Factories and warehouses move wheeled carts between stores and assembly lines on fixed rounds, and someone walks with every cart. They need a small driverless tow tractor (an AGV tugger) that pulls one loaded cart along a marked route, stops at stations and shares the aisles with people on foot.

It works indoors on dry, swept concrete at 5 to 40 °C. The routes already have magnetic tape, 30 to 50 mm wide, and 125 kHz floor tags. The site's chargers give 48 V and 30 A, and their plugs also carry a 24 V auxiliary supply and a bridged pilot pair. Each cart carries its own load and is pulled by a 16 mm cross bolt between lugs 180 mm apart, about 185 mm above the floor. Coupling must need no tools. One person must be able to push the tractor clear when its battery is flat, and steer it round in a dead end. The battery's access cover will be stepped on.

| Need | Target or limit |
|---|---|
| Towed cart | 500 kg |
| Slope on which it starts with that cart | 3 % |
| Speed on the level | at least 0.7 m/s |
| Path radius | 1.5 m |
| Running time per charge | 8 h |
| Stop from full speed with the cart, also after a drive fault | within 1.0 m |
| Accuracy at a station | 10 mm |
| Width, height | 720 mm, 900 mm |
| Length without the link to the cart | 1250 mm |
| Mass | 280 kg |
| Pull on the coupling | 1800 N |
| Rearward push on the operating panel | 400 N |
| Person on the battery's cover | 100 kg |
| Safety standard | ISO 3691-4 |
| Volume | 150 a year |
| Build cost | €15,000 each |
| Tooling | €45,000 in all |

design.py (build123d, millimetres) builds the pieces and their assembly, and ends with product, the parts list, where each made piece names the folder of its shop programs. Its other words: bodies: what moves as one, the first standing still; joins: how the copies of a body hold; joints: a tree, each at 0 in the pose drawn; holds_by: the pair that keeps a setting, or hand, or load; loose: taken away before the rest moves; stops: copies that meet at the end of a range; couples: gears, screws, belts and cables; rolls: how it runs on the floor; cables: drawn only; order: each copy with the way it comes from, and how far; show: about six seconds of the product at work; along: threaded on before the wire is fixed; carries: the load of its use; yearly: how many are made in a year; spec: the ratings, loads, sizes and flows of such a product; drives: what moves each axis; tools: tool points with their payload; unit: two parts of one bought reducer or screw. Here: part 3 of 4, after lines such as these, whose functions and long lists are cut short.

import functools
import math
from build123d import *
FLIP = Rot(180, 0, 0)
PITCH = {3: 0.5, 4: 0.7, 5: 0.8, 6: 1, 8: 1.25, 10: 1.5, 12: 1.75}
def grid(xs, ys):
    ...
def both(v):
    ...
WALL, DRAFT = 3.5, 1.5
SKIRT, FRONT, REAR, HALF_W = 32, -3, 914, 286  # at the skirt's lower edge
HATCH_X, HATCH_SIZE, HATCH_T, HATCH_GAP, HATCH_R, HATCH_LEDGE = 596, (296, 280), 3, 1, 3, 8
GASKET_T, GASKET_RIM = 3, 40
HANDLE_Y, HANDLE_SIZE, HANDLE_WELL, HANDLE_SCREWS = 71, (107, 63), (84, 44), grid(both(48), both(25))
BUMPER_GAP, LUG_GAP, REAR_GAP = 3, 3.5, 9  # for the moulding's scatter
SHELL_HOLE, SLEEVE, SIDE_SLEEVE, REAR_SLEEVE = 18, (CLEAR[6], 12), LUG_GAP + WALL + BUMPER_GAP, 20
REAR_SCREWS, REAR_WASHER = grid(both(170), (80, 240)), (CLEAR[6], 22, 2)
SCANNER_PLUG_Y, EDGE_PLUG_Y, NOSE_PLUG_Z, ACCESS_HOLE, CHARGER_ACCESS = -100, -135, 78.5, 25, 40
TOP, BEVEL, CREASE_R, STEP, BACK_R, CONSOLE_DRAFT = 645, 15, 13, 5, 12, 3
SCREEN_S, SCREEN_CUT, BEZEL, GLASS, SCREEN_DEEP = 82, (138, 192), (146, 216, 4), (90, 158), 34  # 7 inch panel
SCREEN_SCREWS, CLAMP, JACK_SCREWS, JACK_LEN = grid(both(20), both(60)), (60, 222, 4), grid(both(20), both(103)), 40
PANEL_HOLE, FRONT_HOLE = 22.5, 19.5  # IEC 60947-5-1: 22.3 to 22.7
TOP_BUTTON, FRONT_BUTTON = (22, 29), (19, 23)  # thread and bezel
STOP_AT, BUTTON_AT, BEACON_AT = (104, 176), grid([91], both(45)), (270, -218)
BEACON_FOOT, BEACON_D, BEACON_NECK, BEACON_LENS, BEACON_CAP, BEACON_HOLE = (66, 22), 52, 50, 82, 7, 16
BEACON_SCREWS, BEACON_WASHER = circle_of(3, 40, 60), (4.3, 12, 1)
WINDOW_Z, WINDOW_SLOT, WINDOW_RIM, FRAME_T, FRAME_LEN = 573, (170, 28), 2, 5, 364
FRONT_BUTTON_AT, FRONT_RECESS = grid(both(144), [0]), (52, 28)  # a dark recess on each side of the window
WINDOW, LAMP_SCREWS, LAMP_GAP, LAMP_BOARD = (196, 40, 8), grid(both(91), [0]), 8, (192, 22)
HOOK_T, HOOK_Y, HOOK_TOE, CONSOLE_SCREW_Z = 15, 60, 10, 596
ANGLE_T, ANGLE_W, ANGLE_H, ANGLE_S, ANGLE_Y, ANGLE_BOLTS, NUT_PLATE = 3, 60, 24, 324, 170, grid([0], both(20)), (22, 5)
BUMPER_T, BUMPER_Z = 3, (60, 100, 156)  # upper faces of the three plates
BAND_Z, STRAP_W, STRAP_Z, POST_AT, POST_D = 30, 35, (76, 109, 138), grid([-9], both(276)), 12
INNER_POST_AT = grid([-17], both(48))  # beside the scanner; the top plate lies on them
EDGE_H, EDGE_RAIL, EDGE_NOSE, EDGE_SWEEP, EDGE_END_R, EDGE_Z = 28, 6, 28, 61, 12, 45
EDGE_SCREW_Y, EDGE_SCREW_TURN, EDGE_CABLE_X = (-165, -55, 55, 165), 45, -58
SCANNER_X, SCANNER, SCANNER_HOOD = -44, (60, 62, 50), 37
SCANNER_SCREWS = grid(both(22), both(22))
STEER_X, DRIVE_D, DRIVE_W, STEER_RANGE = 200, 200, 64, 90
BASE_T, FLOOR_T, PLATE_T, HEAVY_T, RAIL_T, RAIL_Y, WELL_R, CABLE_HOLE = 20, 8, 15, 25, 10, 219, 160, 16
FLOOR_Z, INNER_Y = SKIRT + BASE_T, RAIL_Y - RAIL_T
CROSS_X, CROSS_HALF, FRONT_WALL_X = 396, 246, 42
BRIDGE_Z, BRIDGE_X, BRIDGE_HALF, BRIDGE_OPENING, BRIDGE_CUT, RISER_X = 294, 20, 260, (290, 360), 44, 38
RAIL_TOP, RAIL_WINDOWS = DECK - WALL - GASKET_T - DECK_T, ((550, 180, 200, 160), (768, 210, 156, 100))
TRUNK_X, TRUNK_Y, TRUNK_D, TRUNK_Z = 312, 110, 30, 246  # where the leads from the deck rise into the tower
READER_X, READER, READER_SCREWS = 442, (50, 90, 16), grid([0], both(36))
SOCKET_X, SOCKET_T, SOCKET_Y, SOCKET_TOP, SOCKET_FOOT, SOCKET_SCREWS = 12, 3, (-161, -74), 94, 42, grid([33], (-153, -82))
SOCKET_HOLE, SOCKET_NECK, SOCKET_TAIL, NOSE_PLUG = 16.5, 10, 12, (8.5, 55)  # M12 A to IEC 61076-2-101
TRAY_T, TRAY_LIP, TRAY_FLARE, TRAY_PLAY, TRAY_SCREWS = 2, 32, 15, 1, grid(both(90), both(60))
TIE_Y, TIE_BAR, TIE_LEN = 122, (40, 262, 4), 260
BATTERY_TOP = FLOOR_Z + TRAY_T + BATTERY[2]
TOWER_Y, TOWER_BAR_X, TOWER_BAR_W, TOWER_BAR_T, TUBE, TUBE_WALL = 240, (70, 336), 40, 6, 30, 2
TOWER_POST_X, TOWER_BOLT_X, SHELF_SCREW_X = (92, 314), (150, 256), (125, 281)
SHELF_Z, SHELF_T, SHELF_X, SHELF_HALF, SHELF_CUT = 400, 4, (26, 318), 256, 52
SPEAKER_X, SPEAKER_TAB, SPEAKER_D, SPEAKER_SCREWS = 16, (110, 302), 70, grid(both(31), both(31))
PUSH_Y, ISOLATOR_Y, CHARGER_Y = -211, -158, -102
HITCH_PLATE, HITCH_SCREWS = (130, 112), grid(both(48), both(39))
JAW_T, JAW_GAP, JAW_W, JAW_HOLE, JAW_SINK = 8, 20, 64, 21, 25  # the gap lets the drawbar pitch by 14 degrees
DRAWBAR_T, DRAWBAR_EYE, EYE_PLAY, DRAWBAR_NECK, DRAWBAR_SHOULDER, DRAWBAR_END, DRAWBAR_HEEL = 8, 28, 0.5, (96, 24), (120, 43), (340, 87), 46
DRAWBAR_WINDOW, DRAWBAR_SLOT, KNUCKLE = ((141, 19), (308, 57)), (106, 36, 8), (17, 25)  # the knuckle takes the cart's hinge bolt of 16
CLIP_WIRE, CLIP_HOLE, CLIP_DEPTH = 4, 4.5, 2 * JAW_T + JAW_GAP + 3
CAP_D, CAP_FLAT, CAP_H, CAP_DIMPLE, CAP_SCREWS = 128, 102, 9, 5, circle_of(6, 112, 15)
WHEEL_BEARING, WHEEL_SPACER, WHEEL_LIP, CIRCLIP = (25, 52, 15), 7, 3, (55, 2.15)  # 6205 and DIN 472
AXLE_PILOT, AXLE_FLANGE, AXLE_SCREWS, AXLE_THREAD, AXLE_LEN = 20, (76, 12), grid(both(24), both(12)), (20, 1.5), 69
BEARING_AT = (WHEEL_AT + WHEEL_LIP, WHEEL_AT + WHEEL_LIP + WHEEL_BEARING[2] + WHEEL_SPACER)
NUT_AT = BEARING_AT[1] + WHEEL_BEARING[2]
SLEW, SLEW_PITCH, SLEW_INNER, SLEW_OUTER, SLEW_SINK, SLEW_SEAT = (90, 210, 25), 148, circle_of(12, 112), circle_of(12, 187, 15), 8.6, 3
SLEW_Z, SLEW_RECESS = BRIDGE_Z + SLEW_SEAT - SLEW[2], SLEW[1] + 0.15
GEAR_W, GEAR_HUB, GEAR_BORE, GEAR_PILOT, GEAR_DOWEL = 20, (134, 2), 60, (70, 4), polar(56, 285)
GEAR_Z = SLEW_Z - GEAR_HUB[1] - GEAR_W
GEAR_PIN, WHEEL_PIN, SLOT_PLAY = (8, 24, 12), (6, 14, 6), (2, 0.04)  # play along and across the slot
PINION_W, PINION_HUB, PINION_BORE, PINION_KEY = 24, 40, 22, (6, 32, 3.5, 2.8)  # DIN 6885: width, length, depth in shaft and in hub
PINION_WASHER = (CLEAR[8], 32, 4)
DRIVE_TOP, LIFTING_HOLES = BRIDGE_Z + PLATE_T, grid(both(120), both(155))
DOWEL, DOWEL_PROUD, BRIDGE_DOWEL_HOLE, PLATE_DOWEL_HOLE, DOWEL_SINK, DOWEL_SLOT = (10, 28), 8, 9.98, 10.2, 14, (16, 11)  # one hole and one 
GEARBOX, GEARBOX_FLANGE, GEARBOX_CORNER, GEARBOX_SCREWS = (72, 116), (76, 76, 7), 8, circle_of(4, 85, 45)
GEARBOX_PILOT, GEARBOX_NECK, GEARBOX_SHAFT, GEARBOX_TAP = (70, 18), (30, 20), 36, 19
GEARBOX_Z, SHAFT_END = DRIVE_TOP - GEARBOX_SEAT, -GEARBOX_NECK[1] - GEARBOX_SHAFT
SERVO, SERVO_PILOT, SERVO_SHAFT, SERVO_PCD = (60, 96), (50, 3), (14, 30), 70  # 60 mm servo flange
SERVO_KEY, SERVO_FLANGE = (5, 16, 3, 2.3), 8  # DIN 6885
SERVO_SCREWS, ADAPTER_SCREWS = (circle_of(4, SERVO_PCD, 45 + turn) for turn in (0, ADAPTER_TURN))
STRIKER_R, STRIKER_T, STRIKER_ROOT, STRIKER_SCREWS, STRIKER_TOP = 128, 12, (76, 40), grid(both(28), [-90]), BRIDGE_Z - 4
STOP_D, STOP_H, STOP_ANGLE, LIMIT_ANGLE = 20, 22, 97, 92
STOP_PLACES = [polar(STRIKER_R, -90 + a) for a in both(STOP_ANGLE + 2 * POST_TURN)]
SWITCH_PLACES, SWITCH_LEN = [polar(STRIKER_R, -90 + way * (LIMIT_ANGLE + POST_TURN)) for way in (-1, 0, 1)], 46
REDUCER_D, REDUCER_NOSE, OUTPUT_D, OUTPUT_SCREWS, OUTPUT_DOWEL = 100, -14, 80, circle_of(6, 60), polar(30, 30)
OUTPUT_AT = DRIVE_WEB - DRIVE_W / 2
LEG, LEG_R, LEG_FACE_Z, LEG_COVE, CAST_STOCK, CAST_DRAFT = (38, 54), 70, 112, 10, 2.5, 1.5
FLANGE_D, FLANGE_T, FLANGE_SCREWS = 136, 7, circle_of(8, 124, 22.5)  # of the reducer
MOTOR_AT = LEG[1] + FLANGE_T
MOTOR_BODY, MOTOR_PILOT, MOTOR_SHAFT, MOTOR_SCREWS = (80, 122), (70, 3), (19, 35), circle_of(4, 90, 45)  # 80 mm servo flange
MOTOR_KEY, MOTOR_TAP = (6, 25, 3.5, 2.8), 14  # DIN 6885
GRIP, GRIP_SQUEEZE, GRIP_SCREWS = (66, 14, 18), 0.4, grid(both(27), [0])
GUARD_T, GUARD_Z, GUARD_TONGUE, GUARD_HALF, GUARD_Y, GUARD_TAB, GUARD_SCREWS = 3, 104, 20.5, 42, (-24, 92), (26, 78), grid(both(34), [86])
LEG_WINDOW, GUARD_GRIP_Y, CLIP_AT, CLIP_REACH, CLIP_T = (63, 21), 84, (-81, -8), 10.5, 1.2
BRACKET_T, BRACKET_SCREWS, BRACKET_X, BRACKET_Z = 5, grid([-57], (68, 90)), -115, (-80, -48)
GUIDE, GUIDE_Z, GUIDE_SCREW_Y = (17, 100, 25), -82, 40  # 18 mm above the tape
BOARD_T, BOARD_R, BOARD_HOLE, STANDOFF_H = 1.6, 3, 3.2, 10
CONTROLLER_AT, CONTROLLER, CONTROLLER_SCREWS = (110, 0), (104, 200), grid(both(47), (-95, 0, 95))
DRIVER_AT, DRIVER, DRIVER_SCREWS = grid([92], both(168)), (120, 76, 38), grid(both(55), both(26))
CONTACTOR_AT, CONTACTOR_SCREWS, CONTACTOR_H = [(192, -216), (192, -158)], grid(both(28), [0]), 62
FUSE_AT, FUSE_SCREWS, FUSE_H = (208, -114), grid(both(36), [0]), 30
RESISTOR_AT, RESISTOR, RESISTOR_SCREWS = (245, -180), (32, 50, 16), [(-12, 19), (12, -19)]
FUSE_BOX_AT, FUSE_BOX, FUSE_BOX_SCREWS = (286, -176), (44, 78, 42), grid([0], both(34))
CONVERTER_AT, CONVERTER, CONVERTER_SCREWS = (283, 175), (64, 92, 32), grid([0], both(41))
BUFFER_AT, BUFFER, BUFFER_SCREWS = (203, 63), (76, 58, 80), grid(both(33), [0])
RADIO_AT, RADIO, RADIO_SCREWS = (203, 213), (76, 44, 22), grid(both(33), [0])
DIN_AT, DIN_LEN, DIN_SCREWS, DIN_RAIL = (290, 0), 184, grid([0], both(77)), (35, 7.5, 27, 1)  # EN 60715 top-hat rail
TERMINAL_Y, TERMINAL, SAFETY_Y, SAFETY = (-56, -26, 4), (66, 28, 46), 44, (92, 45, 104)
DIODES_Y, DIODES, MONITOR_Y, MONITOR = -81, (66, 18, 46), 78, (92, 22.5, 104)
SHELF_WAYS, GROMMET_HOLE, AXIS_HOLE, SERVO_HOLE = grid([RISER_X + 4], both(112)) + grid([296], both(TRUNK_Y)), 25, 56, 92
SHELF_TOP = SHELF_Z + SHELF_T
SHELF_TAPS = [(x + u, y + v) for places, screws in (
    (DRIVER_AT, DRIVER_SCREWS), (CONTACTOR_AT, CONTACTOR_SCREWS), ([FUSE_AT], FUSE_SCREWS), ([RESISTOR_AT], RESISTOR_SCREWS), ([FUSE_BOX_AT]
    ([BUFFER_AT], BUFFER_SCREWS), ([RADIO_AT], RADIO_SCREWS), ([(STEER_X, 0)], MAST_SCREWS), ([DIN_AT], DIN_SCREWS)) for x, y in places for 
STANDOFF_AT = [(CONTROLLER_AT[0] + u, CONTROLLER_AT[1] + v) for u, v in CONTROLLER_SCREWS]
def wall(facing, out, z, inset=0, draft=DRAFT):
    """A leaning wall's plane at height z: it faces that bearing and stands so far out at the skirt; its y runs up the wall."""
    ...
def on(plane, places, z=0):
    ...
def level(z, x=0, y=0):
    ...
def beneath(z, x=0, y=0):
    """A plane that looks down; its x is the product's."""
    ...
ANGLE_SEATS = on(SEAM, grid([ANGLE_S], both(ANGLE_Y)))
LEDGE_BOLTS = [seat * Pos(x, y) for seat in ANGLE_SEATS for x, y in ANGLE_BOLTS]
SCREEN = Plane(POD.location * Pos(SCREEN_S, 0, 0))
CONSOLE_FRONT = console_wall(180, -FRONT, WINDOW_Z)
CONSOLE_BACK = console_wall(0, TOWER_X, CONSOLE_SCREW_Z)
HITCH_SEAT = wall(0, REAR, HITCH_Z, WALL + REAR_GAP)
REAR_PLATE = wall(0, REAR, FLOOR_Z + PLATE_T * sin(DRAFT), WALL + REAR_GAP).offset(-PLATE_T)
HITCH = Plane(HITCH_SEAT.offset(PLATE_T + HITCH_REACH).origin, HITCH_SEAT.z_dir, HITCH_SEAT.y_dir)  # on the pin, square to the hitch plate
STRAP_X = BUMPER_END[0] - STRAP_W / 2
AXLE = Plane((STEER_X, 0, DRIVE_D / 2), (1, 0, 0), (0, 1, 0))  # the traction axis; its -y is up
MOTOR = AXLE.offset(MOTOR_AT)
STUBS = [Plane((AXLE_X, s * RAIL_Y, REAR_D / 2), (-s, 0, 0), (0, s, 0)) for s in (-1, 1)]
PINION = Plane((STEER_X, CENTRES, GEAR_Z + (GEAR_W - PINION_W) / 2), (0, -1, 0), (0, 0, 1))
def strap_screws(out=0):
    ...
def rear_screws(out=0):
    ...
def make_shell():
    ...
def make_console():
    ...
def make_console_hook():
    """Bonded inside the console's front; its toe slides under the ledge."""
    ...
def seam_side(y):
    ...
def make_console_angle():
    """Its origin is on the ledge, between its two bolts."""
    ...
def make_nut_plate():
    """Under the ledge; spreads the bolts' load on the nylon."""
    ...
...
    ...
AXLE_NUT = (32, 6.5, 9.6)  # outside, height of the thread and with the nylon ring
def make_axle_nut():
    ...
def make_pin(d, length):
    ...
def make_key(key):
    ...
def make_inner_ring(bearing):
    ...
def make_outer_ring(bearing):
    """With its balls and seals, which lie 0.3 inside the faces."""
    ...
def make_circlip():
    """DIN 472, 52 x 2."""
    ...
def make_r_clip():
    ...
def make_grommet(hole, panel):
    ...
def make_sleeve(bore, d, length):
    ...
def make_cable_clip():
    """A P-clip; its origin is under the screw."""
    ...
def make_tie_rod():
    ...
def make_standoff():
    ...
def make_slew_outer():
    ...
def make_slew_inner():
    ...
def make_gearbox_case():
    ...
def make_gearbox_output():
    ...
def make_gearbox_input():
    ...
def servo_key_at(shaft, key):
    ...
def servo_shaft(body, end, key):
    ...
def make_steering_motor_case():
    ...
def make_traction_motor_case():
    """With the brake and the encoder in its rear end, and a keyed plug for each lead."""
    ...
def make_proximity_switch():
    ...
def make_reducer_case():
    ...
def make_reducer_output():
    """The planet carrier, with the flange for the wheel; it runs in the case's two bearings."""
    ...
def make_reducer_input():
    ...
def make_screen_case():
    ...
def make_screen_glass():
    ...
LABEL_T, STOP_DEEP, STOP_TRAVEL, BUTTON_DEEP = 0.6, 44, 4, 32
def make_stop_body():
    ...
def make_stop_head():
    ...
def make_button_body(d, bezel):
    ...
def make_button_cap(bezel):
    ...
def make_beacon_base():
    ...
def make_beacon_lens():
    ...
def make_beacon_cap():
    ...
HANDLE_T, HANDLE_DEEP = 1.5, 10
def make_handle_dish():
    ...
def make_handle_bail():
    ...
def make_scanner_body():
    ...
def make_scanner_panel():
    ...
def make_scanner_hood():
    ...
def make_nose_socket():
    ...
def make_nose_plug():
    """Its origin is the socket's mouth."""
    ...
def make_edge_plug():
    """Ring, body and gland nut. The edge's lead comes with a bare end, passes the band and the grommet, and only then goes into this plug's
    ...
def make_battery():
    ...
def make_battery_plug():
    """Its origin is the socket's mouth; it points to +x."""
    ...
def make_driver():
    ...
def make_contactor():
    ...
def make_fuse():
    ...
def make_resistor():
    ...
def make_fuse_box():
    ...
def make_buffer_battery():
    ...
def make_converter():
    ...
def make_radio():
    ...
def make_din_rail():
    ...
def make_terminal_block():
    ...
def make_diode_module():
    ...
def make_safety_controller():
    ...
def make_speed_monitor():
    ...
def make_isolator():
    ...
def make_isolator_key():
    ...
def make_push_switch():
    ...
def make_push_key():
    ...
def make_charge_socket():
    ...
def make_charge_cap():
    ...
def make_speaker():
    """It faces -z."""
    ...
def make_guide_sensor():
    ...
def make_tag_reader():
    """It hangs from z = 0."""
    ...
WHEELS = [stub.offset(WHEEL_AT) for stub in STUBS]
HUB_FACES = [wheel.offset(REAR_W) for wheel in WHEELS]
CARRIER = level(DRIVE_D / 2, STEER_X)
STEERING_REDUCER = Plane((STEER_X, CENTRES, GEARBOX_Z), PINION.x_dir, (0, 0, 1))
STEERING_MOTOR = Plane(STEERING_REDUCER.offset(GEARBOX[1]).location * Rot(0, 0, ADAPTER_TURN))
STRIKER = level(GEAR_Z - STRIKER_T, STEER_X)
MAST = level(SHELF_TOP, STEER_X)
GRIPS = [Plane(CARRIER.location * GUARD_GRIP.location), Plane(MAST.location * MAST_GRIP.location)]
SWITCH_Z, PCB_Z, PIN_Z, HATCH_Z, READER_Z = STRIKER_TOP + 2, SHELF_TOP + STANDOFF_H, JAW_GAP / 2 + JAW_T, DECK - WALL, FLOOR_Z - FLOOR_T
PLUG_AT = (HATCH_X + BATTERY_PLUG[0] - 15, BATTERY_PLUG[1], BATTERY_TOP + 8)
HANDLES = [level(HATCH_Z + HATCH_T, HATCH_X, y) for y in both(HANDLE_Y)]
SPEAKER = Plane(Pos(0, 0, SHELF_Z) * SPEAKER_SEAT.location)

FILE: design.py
LAMP = CONSOLE_FRONT.offset(-WALL - FRAME_T - WINDOW[2] - LAMP_GAP - BOARD_T)
TOP_BUTTONS, FRONT_BUTTONS = on(level(TOP), BUTTON_AT), on(CONSOLE_FRONT, FRONT_BUTTON_AT, -WALL)
STOP = level(TOP + LABEL_T, *STOP_AT)
BEACON = level(TOP, *BEACON_AT)
SCANNER_SEAT = level(BUMPER_Z[0], SCANNER_X)
PUSH, ISOLATOR, CHARGER = panel(PUSH_Y), panel(ISOLATOR_Y), panel(CHARGER_Y)
UNIT_SCREWS, DIN_TAPS = SHELF_TAPS[:-len(DIN_SCREWS)], SHELF_TAPS[-len(DIN_SCREWS):]


def at(plane, z=0):
    return plane.location * Pos(0, 0, z)


def from_behind(places, z=0):
    return [place * Pos(0, 0, z) * FLIP for place in places]


if __name__ == "__main__":
    side_rail, lug, tower_foot, tower_post, tower_head = make_side_rail(), make_lug(), make_tower_foot(), make_tower_post(), make_tower_head()
    stub_axle, rear_hub, rear_tread, wheel_spacer, circlip, hub_cap = make_stub_axle(), make_rear_hub(), make_rear_tread(), make_wheel_spacer(), make_circlip(), make_hub_cap()
    axle_nut, steering_stop, proximity_switch, front_wall = make_axle_nut(), make_steering_stop(), make_proximity_switch(), make_front_wall()
    standoff, driver, contactor, terminal_block, tie_rod = make_standoff(), make_driver(), make_contactor(), make_terminal_block(), make_tie_rod()
    hitch_jaw, bumper_strap, bumper_post, handle_dish, handle_bail = make_hitch_jaw(), make_bumper_strap(), make_bumper_post(), make_handle_dish(), make_handle_bail()
    console_hook, console_angle, nut_plate, cable_clamp = make_console_hook(), make_console_angle(), make_nut_plate(), make_cable_clamp()
    assembly = Compound(children=[
        Pos(0, 0, SKIRT) * make_base_plate(),  # Base plate-1
        Pos(0, 0, READER_Z) * make_floor_plate(),  # Floor plate-1
        *[Plane.XZ.offset(-y).location * front_wall for y in (-INNER_Y, INNER_Y + HEAVY_T)],  # Front wall
        *[Plane.XZ.offset(-y).location * side_rail for y in (-INNER_Y, RAIL_Y)],  # Side rail
        Plane.YZ.offset(CROSS_X).location * make_cross_plate(),  # Cross plate-1
        at(REAR_PLATE) * make_rear_plate(),  # Rear plate-1
        Pos(0, 0, BRIDGE_Z - HEAVY_T) * make_bridge(),  # Bridge-1
        Pos(0, 0, RAIL_TOP) * make_deck_frame(),  # Deck frame-1
        *[Location((STRAP_X, 0, 0), (0, 0, turn)) * at(Plane.YZ, -PLATE_T / 2) * lug for turn in (180, 0)],  # Lug
        *[Pos(0, y, BRIDGE_Z) * tower_foot for y in both(TOWER_Y)],  # Tower foot
        *[Pos(x, y, BRIDGE_Z + TOWER_BAR_T) * tower_post for y in both(TOWER_Y) for x in TOWER_POST_X],  # Tower post
        *[Pos(0, y, SHELF_Z - TOWER_BAR_T) * tower_head for y in both(TOWER_Y)],  # Tower head
        *[p * make_cap_screw(8, 20) for p in on(level(BRIDGE_Z + TOWER_BAR_T), TOWER_BOLTS)],  # Tower screw
        *[p * make_grommet(TRUNK_D, RAIL_T) for p in on(Plane.YZ.offset(CROSS_X), CROSS_WAYS)],  # Cross plate grommet
        *[p * make_grommet(CABLE_HOLE, HEAVY_T) for p in on(level(BRIDGE_Z - HEAVY_T), BRIDGE_WAYS)],  # Bridge grommet
        Pos(0, 0, 0) * make_socket_bracket(),  # Socket bracket-1
        *[p * make_cap_screw(5, 12) for p in on(level(FLOOR_Z + SOCKET_T), SOCKET_SCREWS)],  # Socket bracket screw
        socket_seats()[0] * make_nose_socket(),  # Nose socket-1
        socket_seats()[1] * make_nose_socket(),  # Edge socket-1
        *[p * make_nut(16, 19, 3) for p in socket_seats(SOCKET_T)],  # Socket nut

        *[at(stub) * stub_axle for stub in STUBS],  # Stub axle
        *[p * make_cap_screw(10, 20) for stub in STUBS for p in from_behind(on(stub, AXLE_SCREWS), -RAIL_T)],  # Axle screw
        *[at(wheel) * rear_hub for wheel in WHEELS],  # Rear hub
        *[at(wheel) * rear_tread for wheel in WHEELS],  # Rear tread
        *[at(stub, z) * make_inner_ring(WHEEL_BEARING) for stub in STUBS for z in BEARING_AT],  # Wheel bearing inner ring
        *[at(stub, z) * make_outer_ring(WHEEL_BEARING) for stub in STUBS for z in BEARING_AT],  # Wheel bearing outer ring
        *[at(stub, BEARING_AT[1] - WHEEL_SPACER) * wheel_spacer for stub in STUBS],  # Wheel spacer
        *[at(stub, NUT_AT) * circlip for stub in STUBS],  # Wheel circlip
        *[at(stub, NUT_AT) * axle_nut for stub in STUBS],  # Axle nut
        *[at(face) * hub_cap for face in HUB_FACES],  # Hub cap

        *[p * make_cap_screw(4, 10) for face in HUB_FACES for p in on(face, CAP_SCREWS, CAP_SEAT)],  # Cap screw

        Pos(STEER_X, 0, BRIDGE_Z) * make_drive_plate(),  # Drive plate-1
        *[p * make_cap_screw(12, 30) for p in on(level(DRIVE_TOP), BRIDGE_BOLTS)],  # Drive plate screw
        *[p * make_pin(*DOWEL) for p in on(level(BRIDGE_Z + DOWEL_PROUD - DOWEL[1]), BRIDGE_DOWELS)],  # Drive plate dowel
        *[p * make_grommet(TRUNK_D, PLATE_T) for p in on(level(BRIDGE_Z, STEER_X), PLATE_WAYS)],  # Drive plate grommet
        Pos(STEER_X, 0, SLEW_Z) * make_slew_outer(),  # Slewing ring outer-1
        Pos(STEER_X, 0, SLEW_Z) * make_slew_inner(),  # Slewing ring inner-1
        *[p * make_cap_screw(8, 30) for p in on(level(DRIVE_TOP, STEER_X), SLEW_OUTER)],  # Slewing ring screw
        *[p * make_cap_screw(8, 50) for p in on(level(SLEW_Z, STEER_X), SLEW_INNER, SLEW[2] - SLEW_SINK)],  # Carrier screw
        Pos(STEER_X, 0, GEAR_Z) * make_ring_gear(),  # Ring gear-1
        Pos(STEER_X, 0, GEAR_Z + GEAR_PIN[2] - GEAR_PIN[1]) * Pos(*GEAR_DOWEL) * make_pin(*GEAR_PIN[:2]),  # Gear dowel-1
        at(STRIKER) * make_striker(),  # Striker-1
        *[p * make_cap_screw(8, 30) for p in from_behind(on(STRIKER, STRIKER_SCREWS))],  # Striker screw
        Pos(STEER_X, -STRIKER_R, GEAR_Z) * make_striker_post(),  # Striker post-1
        at(STRIKER) * Pos(0, -STRIKER_R) * FLIP * make_cap_screw(10, 30),  # Striker post screw-1
        *[p * steering_stop for p in on(level(BRIDGE_Z - STOP_H, STEER_X), STOP_PLACES)],  # Steering stop
        *[p * make_cap_screw(10, 30) for p in on(level(DRIVE_TOP, STEER_X), STOP_PLACES)],  # Stop screw
        *[p * proximity_switch for p in on(level(SWITCH_Z, STEER_X), SWITCH_PLACES)],  # Proximity switch
        *[p * make_nut(12, 17, 4) for p in on(level(DRIVE_TOP, STEER_X), SWITCH_PLACES)],  # Switch nut
        at(STEERING_REDUCER) * make_gearbox_case(),  # Steering reducer case-1
        at(STEERING_REDUCER) * make_gearbox_output(),  # Steering reducer output-1
        at(STEERING_MOTOR, -GEARBOX[1]) * make_gearbox_input(),  # Steering reducer input-1
        *[p * make_cap_screw(6, 16) for p in on(STEERING_REDUCER, GEARBOX_SCREWS, GEARBOX_FLANGE[2])],  # Steering reducer screw
        at(STEERING_MOTOR) * make_steering_motor_case(),  # Steering motor case-1
        at(STEERING_MOTOR) * servo_shaft(SERVO, SERVO_SHAFT, SERVO_KEY),  # Steering motor shaft-1
        at(STEERING_MOTOR) * at(key_seat(SERVO_SHAFT[0], SERVO_KEY, servo_key_at(SERVO_SHAFT, SERVO_KEY))) * make_key(SERVO_KEY),  # Steering motor key-1
        *[p * make_cap_screw(5, 16) for p in on(STEERING_MOTOR, SERVO_SCREWS, SERVO_FLANGE)],  # Steering motor screw
        at(PINION) * make_pinion(),  # Pinion-1
        at(STEERING_REDUCER) * at(key_seat(PINION_BORE, PINION_KEY, SHAFT_END + GEARBOX_SHAFT / 2)) * make_key(PINION_KEY),  # Pinion key-1
        at(PINION, -PINION_WASHER[2]) * make_pinion_washer(),  # Pinion washer-1
        at(PINION, -PINION_WASHER[2]) * FLIP * make_cap_screw(8, 20),  # Pinion screw-1

        at(CARRIER) * make_wheel_carrier(),  # Wheel carrier-1
        at(AXLE) * make_reducer_case(),  # Wheel reducer case-1
        at(AXLE) * make_reducer_output(),  # Wheel reducer output-1
        at(AXLE) * make_reducer_input(),  # Wheel reducer input-1
        at(AXLE, -DRIVE_W / 2) * make_drive_hub(),  # Drive hub-1
        at(AXLE, -DRIVE_W / 2) * make_drive_tread(),  # Drive tread-1
        *[p * make_cap_screw(8, 20) for p in from_behind(on(AXLE, OUTPUT_SCREWS), -DRIVE_W / 2)],  # Wheel screw
        at(AXLE, OUTPUT_AT - WHEEL_PIN[2]) * Pos(*OUTPUT_DOWEL) * make_pin(*WHEEL_PIN[:2]),  # Wheel dowel-1
        *[p * make_cap_screw(5, 20) for p in on(MOTOR, FLANGE_SCREWS)],  # Flange screw
        at(MOTOR) * make_traction_motor_case(),  # Traction motor case-1
        at(MOTOR) * servo_shaft(MOTOR_BODY, MOTOR_SHAFT, MOTOR_KEY),  # Traction motor shaft-1
        at(MOTOR) * at(key_seat(MOTOR_SHAFT[0], MOTOR_KEY, servo_key_at(MOTOR_SHAFT, MOTOR_KEY))) * make_key(MOTOR_KEY),  # Traction motor key-1
        *[p * make_cap_screw(6, 20) for p in on(MOTOR, MOTOR_SCREWS, SERVO_FLANGE)],  # Traction motor screw
        at(CARRIER) * make_cable_guard(),  # Cable guard-1
        *[p * make_cap_screw(5, 12) for p in on(AXLE, [(x, -z) for x, z in GUARD_SCREWS], LEG[1] + GUARD_T)],  # Guard screw
        *[at(grip) * cable_clamp for grip in GRIPS],  # Cable clamp
        *[p * make_cap_screw(4, 25) for grip in GRIPS for p in on(grip, GRIP_SCREWS, GRIP[2])],  # Clamp screw
        at(CARRIER) * at(GUIDE_CLIP) * make_cable_clip(),  # Cable clip-1
        at(CARRIER) * at(GUIDE_CLIP, 2 * CLIP_T) * make_cap_screw(4, 8),  # Clip screw-1
        at(CARRIER) * make_sensor_bracket(),  # Sensor bracket-1
        *[p * make_cap_screw(6, 16) for p in on(AXLE, [(x, -z) for x, z in BRACKET_SCREWS], LEG[1] + BRACKET_T)],  # Bracket screw
        at(CARRIER) * Pos(BRACKET_X - GUIDE[0] / 2, 0, GUIDE_Z) * make_guide_sensor(),  # Guide sensor-1
        *[at(CARRIER) * p * Pos(0, 0, GUIDE[0]) * make_cap_screw(4, 30) for p in GUIDE_SCREWS],  # Guide sensor screw
        *[at(CARRIER) * p * make_nut(4, 7, 3.2, 1.8) for p in from_behind(GUIDE_SCREWS, -BRACKET_T)],  # Guide sensor nut

        Pos(0, 0, SHELF_Z) * make_shelf(),  # Shelf-1
        *[p * make_cap_screw(6, 10) for p in on(level(SHELF_TOP), grid(SHELF_SCREW_X, both(TOWER_Y)))],  # Shelf screw
        *[p * make_grommet(GROMMET_HOLE, SHELF_T) for p in on(level(SHELF_Z), SHELF_WAYS)],  # Grommet
        Pos(STEER_X, 0, SHELF_Z) * make_grommet(AXIS_HOLE, SHELF_T),  # Axis grommet-1
        at(MAST) * make_cable_mast(),  # Cable mast-1
        *[p * standoff for p in on(level(SHELF_TOP), STANDOFF_AT)],  # Standoff
        Pos(*CONTROLLER_AT, PCB_Z) * make_controller_board(),  # Controller board-1
        *[p * make_cap_screw(3, 6) for p in on(level(PCB_Z + BOARD_T), STANDOFF_AT)],  # Controller screw
        *[p * driver for p in on(level(SHELF_TOP), DRIVER_AT)],  # Servo drive
        *[p * contactor for p in on(level(SHELF_TOP), CONTACTOR_AT)],  # Contactor
        Pos(*FUSE_AT, SHELF_TOP) * make_fuse(),  # Main fuse-1
        Pos(*RESISTOR_AT, SHELF_TOP) * make_resistor(),  # Precharge resistor-1
        Pos(*FUSE_BOX_AT, SHELF_TOP) * make_fuse_box(),  # Fuse box-1
        Pos(*CONVERTER_AT, SHELF_TOP) * make_converter(),  # Converter-1
        Pos(*BUFFER_AT, SHELF_TOP) * make_buffer_battery(),  # Buffer battery-1
        Pos(*RADIO_AT, SHELF_TOP) * make_radio(),  # Radio modem-1
        *[p * make_cap_screw(4, 8) for p in on(level(SHELF_TOP + 3), UNIT_SCREWS)],  # Unit screw
        Pos(*DIN_AT, SHELF_TOP) * make_din_rail(),  # Top-hat rail-1
        *[p * make_cap_screw(4, 8) for p in on(level(SHELF_TOP + DIN_RAIL[3]), DIN_TAPS)],  # Rail screw
        *[Pos(DIN_AT[0], y, SHELF_TOP) * terminal_block for y in TERMINAL_Y[:2]],  # Terminal block
        Pos(DIN_AT[0], TERMINAL_Y[2], SHELF_TOP) * terminal_block,  # Control block-1
        Pos(DIN_AT[0], SAFETY_Y, SHELF_TOP) * make_safety_controller(),  # Safety controller-1
        Pos(DIN_AT[0], MONITOR_Y, SHELF_TOP) * make_speed_monitor(),  # Speed monitor-1
        Pos(DIN_AT[0], DIODES_Y, SHELF_TOP) * make_diode_module(),  # Diode module-1
        ISOLATOR * make_isolator(),  # Isolator-1
        ISOLATOR * make_isolator_key(),  # Isolator key-1
        CHARGER * make_charge_socket(),  # Charge socket-1
        CHARGER * make_charge_cap(),  # Charge cap-1
        *[p * make_nut(24, 30, 4) for p in (ISOLATOR, *from_behind([CHARGER], -SHELF_T))],  # Power nut
        PUSH * make_push_switch(),  # Push switch-1
        PUSH * make_push_key(),  # Push key-1
        *[p * make_nut(22, 27, 3) for p in from_behind([PUSH], -SHELF_T)],  # Push switch nut
        at(SPEAKER) * make_speaker(),  # Speaker-1
        *[p * make_cap_screw(4, 8) for p in on(SPEAKER, SPEAKER_SCREWS, 2)],  # Speaker screw

        at(beneath(READER_Z, READER_X)) * make_tag_reader(),  # Tag reader-1
        *[p * make_cap_screw(5, 16) for p in on(beneath(READER_Z, READER_X), READER_SCREWS, READER[2] - 6)],  # Reader screw
        Pos(HATCH_X, 0, FLOOR_Z) * make_battery_tray(),  # Battery tray-1
        *[p * make_button_screw(6, 10) for p in on(level(FLOOR_Z + TRAY_T), FLOOR_TAPS[6])],  # Tray screw
        Pos(HATCH_X, 0, FLOOR_Z + TRAY_T) * make_battery(),  # Battery-1
        Pos(*PLUG_AT) * make_battery_plug(),  # Battery plug-1
        *[p * tie_rod for p in on(level(READER_Z + TIE_LEN), FLOOR_TAPS[8])],  # Tie rod
        Pos(HATCH_X, 0, BATTERY_TOP) * make_hold_down_bar(),  # Hold-down bar-1
        *[p * make_nut(8, 13, 6.8, 2.4) for p in on(level(BATTERY_TOP + TIE_BAR[2]), FLOOR_TAPS[8])],  # Tie rod nut

        Pos(0, 0, 0) * make_shell(),  # Shell-1
        *[p * make_grommet(SHELL_HOLE, WALL) for p in strap_screws(-WALL) + rear_screws(-WALL)],  # Shell grommet
        *[p * make_sleeve(*SLEEVE, SIDE_SLEEVE) for p in strap_screws(-WALL - LUG_GAP)],  # Side sleeve
        *[p * make_sleeve(*SLEEVE, REAR_SLEEVE) for p in rear_screws(-WALL - REAR_GAP)],  # Rear sleeve
        *[p * make_sleeve(*REAR_WASHER) for p in rear_screws(REAR_SLEEVE - WALL - REAR_GAP)],  # Rear washer
        *[p * make_button_screw(6, 35) for p in rear_screws(REAR_SLEEVE - WALL - REAR_GAP + REAR_WASHER[2])],  # Rear screw
        *[seat * console_angle for seat in ANGLE_SEATS],  # Console angle
        *[p * nut_plate for p in from_behind(ANGLE_SEATS, -WALL)],  # Nut plate
        *[p * Pos(0, 0, ANGLE_T) * make_cap_screw(5, 12) for p in LEDGE_BOLTS],  # Ledge screw
        Pos(HATCH_X, 0, HATCH_Z - GASKET_T) * make_hatch_gasket(),  # Hatch gasket-1
        Pos(HATCH_X, 0, HATCH_Z) * make_hatch(),  # Hatch-1
        *[at(handle) * handle_dish for handle in HANDLES],  # Handle dish
        *[at(handle) * handle_bail for handle in HANDLES],  # Handle bail
        *[p * make_button_screw(3, 10) for handle in HANDLES for p in on(handle, HANDLE_SCREWS, HANDLE_T)],  # Handle screw
        *[p * make_nut(3, 5.5, 2.4, 1.6) for handle in HANDLES for p in from_behind(on(handle, HANDLE_SCREWS), -HATCH_T)],  # Handle nut

        Pos(0, 0, 0) * make_console(),  # Console-1
        *[at(seam_side(y)) * console_hook for y in both(HOOK_Y)],  # Console hook
        *[p * make_button_screw(5, 12) for p in on(CONSOLE_BACK, grid(both(ANGLE_Y), [0]))],  # Console screw
        at(CONSOLE_FRONT, -WALL - FRAME_T) * make_window_frame(),  # Window frame-1
        at(CONSOLE_FRONT, -WALL - FRAME_T - WINDOW[2]) * make_window(),  # Window-1
        *[p * make_sleeve(3.2, 6, LAMP_GAP) for p in on(LAMP, LAMP_SCREWS, BOARD_T)],  # Lamp spacer
        at(LAMP) * make_lamp_board(),  # Lamp board-1
        *[p * make_cap_screw(3, 16) for p in from_behind(on(LAMP, LAMP_SCREWS))],  # Lamp screw
        at(SCREEN) * make_screen_case(),  # Screen case-1
        at(SCREEN) * make_screen_glass(),  # Screen glass-1
        at(SCREEN, -SCREEN_DEEP - CLAMP[2]) * make_screen_clamp(),  # Screen clamp-1
        *[p * make_cap_screw(4, 12) for p in from_behind(on(SCREEN, SCREEN_SCREWS), -SCREEN_DEEP - CLAMP[2])],  # Screen screw
        *[p * make_jack_screw() for p in from_behind(on(SCREEN, JACK_SCREWS), -WALL - JACK_LEN)],  # Jack screw
        at(STOP, -LABEL_T) * make_sleeve(PANEL_HOLE, 60, LABEL_T),  # Stop disc-1
        at(STOP) * make_stop_body(),  # Stop button body-1
        at(STOP) * make_stop_head(),  # Stop button head-1
        *[p * make_button_body(*TOP_BUTTON) for p in TOP_BUTTONS],  # Button body
        *[p * make_button_cap(TOP_BUTTON[1]) for p in TOP_BUTTONS],  # Green button cap
        *[p * make_nut(22, 27, 3) for p in from_behind([*TOP_BUTTONS, at(STOP, -LABEL_T)], -WALL)],  # Button nut
        *[p * make_button_body(*FRONT_BUTTON) for p in FRONT_BUTTONS],  # Front button body
        *[p * make_button_cap(FRONT_BUTTON[1]) for p in FRONT_BUTTONS],  # Black button cap
        *[p * make_nut(19, 22, 3) for p in from_behind(FRONT_BUTTONS, -FRAME_T)],  # Front button nut
        at(BEACON) * make_beacon_base(),  # Beacon base-1
        at(BEACON, BEACON_NECK) * make_beacon_lens(),  # Beacon lens-1
        at(BEACON, BEACON_NECK + BEACON_LENS) * make_beacon_cap(),  # Beacon cap-1
        *[p * make_sleeve(*BEACON_WASHER) for p in on(beneath(TOP - WALL, *BEACON_AT), BEACON_SCREWS)],  # Beacon washer
        *[p * make_cap_screw(4, 14) for p in on(beneath(TOP - WALL, *BEACON_AT), BEACON_SCREWS, BEACON_WASHER[2])],  # Beacon screw

        Pos(0, 0, BUMPER_Z[0] - BUMPER_T) * make_bumper_floor(),  # Bumper floor-1
        Pos(0, 0, BUMPER_Z[1] - BUMPER_T) * make_bumper_middle(),  # Bumper middle-1
        Pos(0, 0, BUMPER_Z[2] - BUMPER_T) * make_bumper_top(),  # Bumper top-1
        Pos(0, 0, 0) * make_bumper_band(),  # Bumper band-1
        *[at(wall(90 * s, HALF_W, BUMPER_Z[0] - BUMPER_T, -BUMPER_GAP)) * Pos(-s * STRAP_X, 0) * bumper_strap for s in (-1, 1)],  # Bumper strap
        *[p * bumper_post for p in on(level(BUMPER_Z[0]), POST_AT + INNER_POST_AT)],  # Bumper post
        *[p * make_button_screw(6, 12) for p in on(level(BUMPER_Z[2]), POST_AT)],  # Post screw
        *[p * make_button_screw(6, 25) for p in strap_screws(BUMPER_GAP + BUMPER_T)],  # Strap screw
        Pos(EDGE_CABLE_X, EDGE_PLUG_Y, BUMPER_Z[0] - BUMPER_T) * make_grommet(CABLE_HOLE, BUMPER_T),  # Bumper grommet-1
        socket_seats(SOCKET_NECK)[0] * make_nose_plug(),  # Nose plug-1
        socket_seats(SOCKET_NECK)[1] * make_edge_plug(),  # Edge plug-1
        Pos(0, 0, 0) * make_edge_rail(),  # Edge rail-1
        Pos(0, 0, 0) * make_edge_rubber(),  # Edge rubber-1
        *[p * make_cap_screw(4, 8) for p in from_behind(edge_screws(), -BUMPER_T)],  # Edge screw
        at(SCANNER_SEAT) * make_scanner_body(),  # Scanner body-1
        at(SCANNER_SEAT) * make_scanner_panel(),  # Scanner panel-1
        at(SCANNER_SEAT, SCANNER[2]) * make_scanner_hood(),  # Scanner hood-1
        *[p * make_cap_screw(4, 10) for p in from_behind(on(SCANNER_SEAT, SCANNER_SCREWS), -BUMPER_T)],  # Scanner screw

        at(HITCH_SEAT) * make_hitch_plate(),  # Hitch plate-1
        *[at(HITCH) * turn * Pos(0, 0, JAW_GAP / 2) * hitch_jaw for turn in (FLIP, Rot(0, 0, 0))],  # Hitch jaw
        at(HITCH, -JAW_GAP / 2) * make_hitch_stop(),  # Hitch stop-1
        *[p * make_cap_screw(12, 30) for p in on(HITCH_SEAT, HITCH_SCREWS, PLATE_T)],  # Hitch screw
        at(HITCH, PIN_Z) * Rot(0, 0, -90) * make_hitch_pin(),  # Hitch pin-1
        at(HITCH, PIN_Z - CLIP_DEPTH) * Rot(0, 0, -90) * make_r_clip(),  # Hitch clip-1
        at(HITCH, -JAW_GAP / 2) * make_drawbar(),  # Drawbar-1
        at(HITCH, (DRAWBAR_T - JAW_GAP) / 2) * Pos(DRAWBAR_END[0] + KNUCKLE[1] / 2, 0) * Rot(90, 0, 0) * make_drawbar_knuckle(),  # Drawbar knuckle-1
    ])


# ==== Pieces: how many, and what they are
def made(count, folder, material, finish, **more):
    return count, {"folder": folder, "material": material, "finish": finish, **more}


def standard(count, name, **more):
    return count, {"bought": name, **more}


def bought(count, name, material, finish, grams, threads=None, **more):
    return count, {"bought": name, "material": material, "finish": finish, "grams": grams, **({"threads": threads} if threads else {}), **more}


def grommet(count, hole, panel, grams):
    return bought(count, f"rubber grommet for a {hole} mm hole, {hole} x {hole - 6}, {panel} mm panel", "rubber", "black rubber", grams)


def thread(d, start, end, pitch=None, male=False, places=((0, 0),)):
    return [{"male": male, "d": d, "pitch": pitch or PITCH[d], "from": [x, y, start], "to": [x, y, end]} for x, y in places]


STEEL, SHEET, ALUMINIUM = "mild steel S235", "galvanised steel DX51D", "aluminium 6061-T6"
FRAME_GREY, WHITE, BLACK, BLUE, ZINC = "dark grey paint", "#f4f4f2 paint", "#0b0b0c paint", "#2f7fc0 plastic", "zinc steel"
SLEWING_RING = "sealed crossed roller slewing bearing 90 x 210 x 25, outer ring tapped M8, static 76.8 kN"
STEERING_GEAR = "planetary reducer size 75, two stages, 70:1, 110 N m, keyed shaft 22 x 36 in taper roller bearings for 4 kN radial, for a 60 mm servo flange"
STEERING_SERVO = "servo motor 48 V 200 W, 0.64 N m, 3000 rpm, 6 A, 60 mm flange, multi-turn absolute sin/cos safety encoder (PL d)"
WHEEL_GEAR = "planetary wheel reducer size 100, two stages, 40:1, 190 N m, flange output for 5 kN, for an 80 mm servo flange"
TRACTION_SERVO = "servo motor 48 V 750 W, 2.4 N m, 3000 rpm, 20 A, 80 mm flange, absolute sin/cos safety encoder (PL d), thermistor, spring-applied brake 4 N m 24 V 0.5 A"
TOUCHSCREEN = "touchscreen panel 7 inch, 24 V 6 W, RS-232"
STOP_BUTTON = "low mushroom emergency stop button for a 22 mm hole, twist release, 2 NC, 24 V 3 A"
PUSH_BUTTON = "flat push button for a 22 mm hole, 1 NO, 24 V 1 A"
SMALL_BUTTON = "flat push button for a 19 mm hole, 2 NO, 24 V 1 A"
SIGNAL_LAMP = "LED beacon 52 mm, green, 24 V 2 W"
PULL_HANDLE = "recessed pull handle 107 x 63"
SAFETY_EDGE = "safety edge 28 x 28 on a bent aluminium rail, 8k2"
LASER_SCANNER = "safety laser scanner 24 V 4 W, three field sets chosen by 1-of-3 inputs, protective field to 2 m on two OSSD outputs, warning field to 4 m"
BATTERY_SWITCH = "battery isolator switch 48 V 100 A with key"
KEY_SWITCH = "key switch for a 22 mm hole, two positions, 1 changeover, 1 NO and 1 NC, 24 V 5 A"
BUTTON_NUT = "thin panel nut M22x1.5, hexagon 27, 3 thick, brass"
CHARGE_SOCKET = "charging socket 48 V 30 A, two poles, two pilot and two auxiliary contacts, M24, with cap"
SOCKET_THREADS, PLUG_THREAD = thread(16, 0, SOCKET_NECK, 1.5, True) + thread(12, SOCKET_NECK, 1, 1), thread(12, 0, -NOSE_PLUG[0], 1, True)

PIECES = {
    "Base plate": made(1, "base_plate", STEEL, FRAME_GREY),
    "Floor plate": made(1, "floor_plate", STEEL, FRAME_GREY, threads=thread(8, FLOOR_T, 0, places=FLOOR_TAPS[8])),
    "Front wall": made(2, "front_wall", STEEL, FRAME_GREY),
    "Side rail": made(2, "side_rail", STEEL, FRAME_GREY),
    "Cross plate": made(1, "cross_plate", STEEL, FRAME_GREY),
    "Rear plate": made(1, "rear_plate", STEEL, FRAME_GREY),
    "Bridge": made(1, "bridge", STEEL, FRAME_GREY),
    "Deck frame": made(1, "deck_frame", STEEL, FRAME_GREY),
    "Lug": made(2, "lug", STEEL, FRAME_GREY),
    "Tower foot": made(2, "tower_foot", STEEL, FRAME_GREY),
    "Tower post": made(4, "tower_post", STEEL, FRAME_GREY),
    "Tower head": made(2, "tower_head", STEEL, FRAME_GREY),
    "Tower screw": standard(4, "ISO4762 M8x20"),
    "Cross plate grommet": grommet(2, TRUNK_D, RAIL_T, 5),
    "Bridge grommet": grommet(2, CABLE_HOLE, HEAVY_T, 4.5),
    "Socket bracket": made(1, "socket_bracket", STEEL, ZINC),
    "Socket bracket screw": standard(2, "ISO4762 M5x12"),
    "Nose socket": bought(1, "M12 panel socket with lead, 8 poles, 30 V 2 A, M16 x 1.5", "brass", "nickel", 19, SOCKET_THREADS),
    "Edge socket": bought(1, "M12 panel socket with lead, 4 poles, 250 V 4 A, M16 x 1.5", "brass", "nickel", 19, SOCKET_THREADS),
    "Socket nut": bought(2, "thin panel nut M16x1.5, hexagon 19, 3 thick, brass", "brass", "nickel", 2.8, thread(16, 0, 3, 1.5)),

    "Stub axle": made(2, "stub_axle", "alloy steel 42CrMo4", "blackened steel"),
    "Axle screw": standard(8, "ISO4762 M10x20"),
    "Rear hub": made(2, "rear_hub", "cast iron", "cast iron"),
    "Rear tread": made(2, "rear_tread", "TPU", BLUE),
    "Wheel bearing inner ring": standard(4, "BEARING 6205"),
    "Wheel bearing outer ring": standard(4, "BEARING 6205"),
    "Wheel spacer": made(2, "wheel_spacer", STEEL, "steel"),
    "Wheel circlip": bought(2, "bore circlip DIN 472 52 x 2, groove 55 x 2.15", "spring steel", "blackened steel", 8.8, flexible=True),
    "Axle nut": bought(2, "self-locking slotted nut GUK M20x1.5, 32 x 9.6, with nylon ring", "steel", ZINC, 28, thread(AXLE_THREAD[0], 0, AXLE_NUT[2], AXLE_THREAD[1])),
    "Hub cap": made(2, "hub_cap", ALUMINIUM, "aluminium"),
    "Cap screw": standard(12, "ISO4762 M4x10"),

    "Drive plate": made(1, "drive_plate", STEEL, "blackened steel", threads=thread(12, PLATE_T, 0, 1, places=SWITCH_PLACES)),
    "Drive plate screw": standard(6, "ISO4762 M12x30"),
    "Drive plate dowel": standard(2, "ISO2338 10x28"),
    "Drive plate grommet": grommet(2, TRUNK_D, PLATE_T, 7),
    "Slewing ring outer": bought(1, SLEWING_RING, "bearing steel", "steel", 3040, thread(8, SLEW[2], 0, places=SLEW_OUTER)),

    "Slewing ring inner": bought(1, SLEWING_RING, "bearing steel", "steel", 1860),
    "Slewing ring screw": standard(12, "ISO4762 M8x30"),
    "Carrier screw": standard(12, "ISO4762 M8x50"),
    "Ring gear": made(1, "ring_gear", "alloy steel 42CrMo4", "steel"),
    "Gear dowel": standard(1, "ISO2338 8x24"),
    "Striker": made(1, "striker", STEEL, ZINC),
    "Striker screw": standard(2, "ISO4762 M8x30"),
    "Striker post": made(1, "striker_post", "steel C45", "blackened steel"),
    "Striker post screw": standard(1, "ISO4762 M10x30"),
    "Steering stop": made(2, "steering_stop", "steel C45", "blackened steel"),
    "Stop screw": standard(2, "ISO4762 M10x30"),
    "Proximity switch": bought(3, "inductive proximity switch M12 x 1, 24 V, PNP, 4 mm range", "brass", "nickel", 25, thread(12, 0, SWITCH_LEN - 6, 1, True)),
    "Switch nut": bought(3, "thin panel nut M12x1, hexagon 17, 4 thick, brass", "brass", "nickel", 5, thread(12, 0, 4, 1)),
    "Steering reducer case": bought(1, STEERING_GEAR, "steel", "#2b2d30 paint", 1950, thread(5, GEARBOX[1], GEARBOX[1] - 11, places=ADAPTER_SCREWS)),
    "Steering reducer output": bought(1, STEERING_GEAR, "steel", "steel", 1500, thread(8, SHAFT_END, SHAFT_END + GEARBOX_TAP)),
    "Steering reducer input": bought(1, STEERING_GEAR, "steel", "steel", 130),
    "Steering reducer screw": standard(4, "ISO4762 M6x16"),
    "Steering motor case": bought(1, STEERING_SERVO, "aluminium", "black paint", 780),
    "Steering motor shaft": bought(1, STEERING_SERVO, "steel", "steel", 320),
    "Steering motor key": bought(1, "parallel key DIN6885 A 5 x 5 x 16, steel C45", "steel C45", "steel", 2.9),
    "Steering motor screw": standard(4, "ISO4762 M5x16"),
    "Pinion": made(1, "pinion", "case-hardening steel 16MnCr5", "steel"),
    "Pinion key": bought(1, "parallel key DIN6885 A 6 x 6 x 32, steel C45", "steel C45", "steel", 8.7),
    "Pinion washer": made(1, "pinion_washer", STEEL, ZINC),
    "Pinion screw": standard(1, "ISO4762 M8x20"),

    "Wheel carrier": made(1, "wheel_carrier", "ductile iron", FRAME_GREY),
    "Wheel reducer case": bought(1, WHEEL_GEAR, "steel", "blackened steel", 1900, thread(6, MOTOR_AT, MOTOR_AT - MOTOR_TAP, places=MOTOR_SCREWS)),
    "Wheel reducer output": bought(1, WHEEL_GEAR, "steel", "steel", 2100, thread(8, OUTPUT_AT, OUTPUT_AT + 14, places=OUTPUT_SCREWS)),
    "Wheel reducer input": bought(1, WHEEL_GEAR, "steel", "steel", 150),
    "Drive hub": made(1, "drive_hub", "cast iron", "cast iron"),
    "Drive tread": made(1, "drive_tread", "TPU", BLUE),
    "Wheel screw": standard(6, "ISO4762 M8x20"),
    "Wheel dowel": standard(1, "ISO2338 6x14"),
    "Flange screw": standard(8, "ISO4762 M5x20"),
    "Traction motor case": bought(1, TRACTION_SERVO, "aluminium", "black paint", 2150),
    "Traction motor shaft": bought(1, TRACTION_SERVO, "steel", "steel", 850),
    "Traction motor key": bought(1, "parallel key DIN6885 A 6 x 6 x 25, steel C45", "steel C45", "steel", 6.7),
    "Traction motor screw": standard(4, "ISO4762 M6x20"),
    "Cable guard": made(1, "cable_guard", STEEL, ZINC),
    "Guard screw": standard(2, "ISO4762 M5x12"),
    "Cable clamp": made(2, "cable_clamp", "PA12", "dark grey plastic"),
    "Clamp screw": standard(4, "ISO4762 M4x25"),
    "Cable clip": bought(1, "nylon P-clip 5 mm, 10 wide, M4, black", "pa6", "black plastic", 0.6, flexible=True),
    "Clip screw": standard(1, "ISO4762 M4x8"),
    "Sensor bracket": made(1, "sensor_bracket", "aluminium 5052-H32", "aluminium"),
    "Bracket screw": standard(2, "ISO4762 M6x16"),
    "Guide sensor": bought(1, "magnetic guide sensor, 8 points at 10 mm, 24 V 1 W, CAN", "ABS", "#1f4f8f plastic", 90),
    "Guide sensor screw": standard(2, "ISO4762 M4x30"),
    "Guide sensor nut": standard(2, "ISO10511 M4"),

    "Shelf": made(1, "shelf", STEEL, ZINC),
    "Shelf screw": standard(4, "ISO4762 M6x10"),
    "Grommet": grommet(4, GROMMET_HOLE, SHELF_T, 3),
    "Axis grommet": grommet(1, AXIS_HOLE, SHELF_T, 7),
    "Cable mast": made(1, "cable_mast", STEEL, ZINC),
    "Standoff": bought(6, "brass board pillar M3, male-female, 10 high", "brass", "brass", 2.2, thread(3, 0, -6, male=True) + thread(3, STANDOFF_H, STANDOFF_H - 7)),
    "Controller board": made(1, "controller_board", "FR4", "green"),
    "Controller screw": standard(6, "ISO4762 M3x6"),
    "Servo drive": bought(2, "servo drive 48 V (runs from 18 V), 25 A, 50 A peak, CANopen, two STO inputs, quick stop input, brake output 24 V 1 A", "aluminium", "#23252a paint", 450),
    "Contactor": bought(2, "DC contactor 48 V 100 A with mirror contact, coil 24 V 4 W", "PBT", "black plastic", 190),
    "Main fuse": bought(1, "bolt-down fuse 60 A 58 V in its covered holder", "PA6", "#b8321f plastic", 70),
    "Precharge resistor": bought(1, "wirewound resistor 22 ohm 50 W in an aluminium case", "aluminium", "#c8a038 paint", 35),
    "Fuse box": bought(1, "fuse and relay box 58 V, fuses 30 A and 7.5 A, relay 40 A with a 24 V coil", "PA6", "black plastic", 120),
    "Converter": bought(1, "DC-DC converter 48 V to 24 V, 5 A, fused, common 0 V, with output diode", "aluminium", "aluminium", 300),
    "Buffer battery": bought(1, "lithium buffer battery 24 V 2.5 Ah, output limited to 5 A, with step-down charger, fuse, protection board and thermistor", "ABS", "#27457a plastic", 420),
    "Radio modem": bought(1, "radio modem 24 V 2 W, RS-232, with antenna", "aluminium", "#30343a paint", 120),
    "Unit screw": standard(len(UNIT_SCREWS), "ISO4762 M4x8"),
    "Top-hat rail": bought(1, f"top-hat rail EN 60715 35 x 7.5 x {DIN_LEN}", "steel", ZINC, 60),
    "Rail screw": standard(2, "ISO4762 M4x8"),
    "Terminal block": bought(2, "distribution terminal block 80 A for top-hat rail", "PA6", "grey plastic", 70),
    "Control block": bought(1, "two-pole distribution block 24 V and 0 V, five fused ways, for top-hat rail", "PA6", "#3a62a8 plastic", 70),
    "Safety controller": bought(1, "safety controller 24 V 4 W, two-channel inputs, 8k2 edge input, monitored reset input, contactor feedback, instant and delayed outputs 2 A", "PA6", "#f2c200 plastic", 300),
    "Speed monitor": bought(1, "safe speed monitor module for the safety controller, 24 V 3 W, two axes, sin/cos inputs with splitter leads, SS1 ramp, SLS and position, PL d", "PA6", "#f2c200 plastic", 140),
    "Diode module": bought(1, "diode module for top-hat rail, two diodes with a common anode, 100 V 5 A", "PA6", "#3f8a4a plastic", 45),
    "Isolator": bought(1, BATTERY_SWITCH, "PA6", "black plastic", 130, thread(24, -SHELF_T, 12, 1.5, True)),
    "Isolator key": bought(1, BATTERY_SWITCH, "PA6", "#c0281e plastic", 10),
    "Charge socket": bought(1, CHARGE_SOCKET, "PA6", "black plastic", 35, thread(24, 0, -18, 1.5, True)),
    "Charge cap": bought(1, CHARGE_SOCKET, "rubber", "black rubber", 10),
    "Power nut": bought(2, "thin panel nut M24x1.5, hexagon 30, 4 thick, brass", "brass", "nickel", 11, thread(24, 0, 4, 1.5)),
    "Push switch": bought(1, KEY_SWITCH, "zinc", "chrome", 55, thread(22, 0, -20, 1.5, True)),
    "Push key": bought(1, KEY_SWITCH, "brass", "nickel", 12),
    "Push switch nut": bought(1, BUTTON_NUT, "brass", "nickel", 7, thread(22, 0, 3, 1.5)),
    "Speaker": bought(1, "speaker 78 mm, 8 ohm 3 W", "steel", "black paint", 150),
    "Speaker screw": standard(4, "ISO4762 M4x8"),

    "Tag reader": bought(1, "floor tag reader 125 kHz, 24 V 1 W, RS-232", "ABS", "black plastic", 110),
    "Reader screw": standard(2, "ISO4762 M5x16"),
    "Battery tray": made(1, "battery_tray", SHEET, ZINC),
    "Tray screw": standard(4, "ISO7380 M6x10"),
    "Battery": bought(1, "lithium battery pack 48 V 60 Ah with protection board and thermistor, steel case", "steel", "#27457a paint", 32000),
    "Battery plug": bought(1, "two-pole battery plug 120 A, keyed", "PC", "#c0281e plastic", 45),
    "Tie rod": standard(2, f"ROD M8x{TIE_LEN}"),
    "Hold-down bar": made(1, "hold_down_bar", STEEL, ZINC),
    "Tie rod nut": standard(2, "ISO7040 M8"),

    "Shell": made(1, "shell", "PA6", WHITE),
    "Shell grommet": grommet(10, SHELL_HOLE, WALL, 2),
    "Side sleeve": bought(6, "round spacer M6 x 10, bore 6.6, outside 12, steel", "steel", ZINC, 6.2),
    "Rear sleeve": bought(4, "round spacer M6 x 20, bore 6.6, outside 12, steel", "steel", ZINC, 12.4),
    "Rear washer": bought(4, "extra large washer ISO 7094 for M6, 6.6 x 22 x 2", "steel", ZINC, 5.4),
    "Rear screw": standard(4, "ISO7380 M6x35"),
    "Console angle": made(2, "console_angle", STEEL, ZINC),
    "Nut plate": made(2, "nut_plate", STEEL, ZINC),
    "Ledge screw": standard(4, "ISO4762 M5x12"),
    "Hatch gasket": made(1, "hatch_gasket", "rubber EPDM", "black rubber"),
    "Hatch": made(1, "hatch", STEEL, WHITE),
    "Handle dish": bought(2, PULL_HANDLE, "zinc", "#55585c paint", 110),
    "Handle bail": bought(2, PULL_HANDLE, "steel", "chrome", 35),
    "Handle screw": standard(8, "ISO7380 M3x10"),
    "Handle nut": standard(8, "ISO10511 M3"),

    "Console": made(1, "console", "ABS", BLACK),
    "Console hook": made(2, "console_hook", "ABS", "white plastic"),
    "Console screw": standard(2, "ISO7380 M5x12", finish="blackened steel"),
    "Window frame": made(1, "window_frame", "ABS", "black plastic"),
    "Window": made(1, "window", "acrylic", "#8fe05a plastic"),
    "Lamp spacer": bought(2, "round spacer M3 x 8, bore 3.2, outside 6, nylon", "pa6", "white plastic", 0.2),
    "Lamp board": made(1, "lamp_board", "FR4", "green"),
    "Lamp screw": standard(2, "ISO4762 M3x16"),
    "Screen case": bought(1, TOUCHSCREEN, "ABS", "#26272a plastic", 520, thread(4, -SCREEN_DEEP, 10 - SCREEN_DEEP, places=SCREEN_SCREWS)),
    "Screen glass": bought(1, TOUCHSCREEN, "glass", "#4a525c plastic", 40),
    "Screen clamp": made(1, "screen_clamp", STEEL, ZINC),
    "Screen screw": standard(4, "ISO4762 M4x12"),
    "Jack screw": standard(4, "ISO4017 M4x40"),
    "Stop disc": bought(1, "yellow legend disc 60 mm for a 22 mm stop button", "PVC", "#e8b52a plastic", 2),
    "Stop button body": bought(1, STOP_BUTTON, "pa6", "#9a9a9a plastic", 42, thread(22, 0, -20, 1.5, True)),
    "Stop button head": bought(1, STOP_BUTTON, "pa6", "#c8202a plastic", 14),
    "Button body": bought(2, PUSH_BUTTON, "pa6", "#1c1c1e plastic", 20, thread(22, 0, -18, 1.5, True)),
    "Green button cap": bought(2, PUSH_BUTTON, "pa6", "#2c9a4a plastic", 2),
    "Button nut": bought(3, BUTTON_NUT, "brass", "nickel", 7, thread(22, 0, 3, 1.5)),
    "Front button body": bought(2, SMALL_BUTTON, "pa6", "#1c1c1e plastic", 14, thread(19, 0, -18, 1, True)),
    "Black button cap": bought(2, SMALL_BUTTON, "pa6", "#303034 plastic", 1),
    "Front button nut": bought(2, "thin panel nut M19x1, hexagon 22, 3 thick, brass", "brass", "nickel", 3.5, thread(19, 0, 3, 1)),
    "Beacon base": bought(1, SIGNAL_LAMP, "ABS", "black plastic", 90, thread(4, 0, 12, places=BEACON_SCREWS)),
    "Beacon lens": bought(1, SIGNAL_LAMP, "PC", "#7dffa8 plastic", 40),
    "Beacon cap": bought(1, SIGNAL_LAMP, "ABS", "black plastic", 12),
    "Beacon washer": bought(3, "large washer ISO 7093 for M4, 4.3 x 12 x 1", "steel", ZINC, 0.8),
    "Beacon screw": standard(3, "ISO4762 M4x14"),

    "Bumper floor": made(1, "bumper_floor", STEEL, BLACK),
    "Bumper middle": made(1, "bumper_middle", STEEL, BLACK),
    "Bumper top": made(1, "bumper_top", STEEL, BLACK),
    "Bumper band": made(1, "bumper_band", STEEL, BLACK),
    "Bumper strap": made(2, "bumper_strap", STEEL, BLACK),
    "Bumper post": made(4, "bumper_post", STEEL, BLACK),
    "Post screw": standard(2, "ISO7380 M6x12", finish=ZINC),
    "Strap screw": standard(6, "ISO7380 M6x25", finish=ZINC),
    "Bumper grommet": grommet(1, CABLE_HOLE, BUMPER_T, 1.5),
    "Nose plug": bought(1, "M12 plug moulded on a sensor lead, 8 poles, 30 V 2 A", "pa6", "black plastic", 23, PLUG_THREAD),
    "Edge plug": bought(1, "field-wireable circular cable plug M12 A, 4 pins, straight, screw terminals, 250 V, 4 A", "pa66", "black plastic", 23, PLUG_THREAD),
    "Edge rail": bought(1, SAFETY_EDGE, "aluminium", "#1a1a1b paint", 280, [{"male": False, "d": 4, "pitch": PITCH[4], "from": list(p.position), "to": list((p * Pos(0, 0, EDGE_RAIL)).position)} for p in edge_screws()]),
    "Edge rubber": bought(1, SAFETY_EDGE, "rubber EPDM", "#232324 rubber", 330),
    "Edge screw": standard(6, "ISO4762 M4x8"),
    "Scanner body": bought(1, LASER_SCANNER, "aluminium", "#3a9ad9 paint", 210, thread(4, 0, 8, places=SCANNER_SCREWS)),
    "Scanner panel": bought(1, LASER_SCANNER, "PC", "#dfe6ec plastic", 1),
    "Scanner hood": bought(1, LASER_SCANNER, "PC", "black plastic", 40),
    "Scanner screw": standard(4, "ISO4762 M4x10"),

    "Hitch plate": made(1, "hitch_plate", STEEL, BLACK),
    "Hitch jaw": made(2, "hitch_jaw", STEEL, BLACK),
    "Hitch stop": made(1, "hitch_stop", STEEL, BLACK),
    "Hitch screw": standard(4, "ISO4762 M12x30"),
    "Hitch pin": made(1, "hitch_pin", "steel C45", ZINC),
    "Hitch clip": bought(1, "R-clip 4 mm, for 16 to 20 mm pin, DIN11024, zinc-plated", "spring steel", ZINC, 18, flexible=True),
    "Drawbar": made(1, "drawbar", STEEL, ZINC),
    "Drawbar knuckle": made(1, "drawbar_knuckle", STEEL, ZINC),
}


def every(*names):
    """Copies by name: all of a piece's, or the one that has its number."""
    return [copy for name in names for copy in ([f"{name}-{k + 1}" for k in range(PIECES[name][0])] if name in PIECES else [name])]


def side(k, *names):
    """The left (0) or right (1) half of these pieces' copies."""
    return [copy for name in names for copy in every(name)[k * PIECES[name][0] // 2:(k + 1) * PIECES[name][0] // 2]]


def joined(kind, one, *others):
    return [[every(one)[0], other, kind] for other in every(*others)]


def paired(kind, first, second):
    return [[a, b, kind] for a, b in zip(every(first), every(second))]


# ==== Order of assembly; screws and tie rods that go into metal get medium thread locker, but for those of the console's rear wall, where it would craze the ABS
UP, DOWN, FORE, AFT, LEFT, RIGHT = (0, 0, 1), (0, 0, -1), (-1, 0, 0), (1, 0, 0), (0, -1, 0), (0, 1, 0)


def first(*names):
    return {"put": every(*names)}


def put(way, travel, *names):
    return {"put": every(*names), "from": list(way), "travel": travel}


def lead_in(path, *names):
    return {"put": every(*names), "path": [list(move) for move in path]}
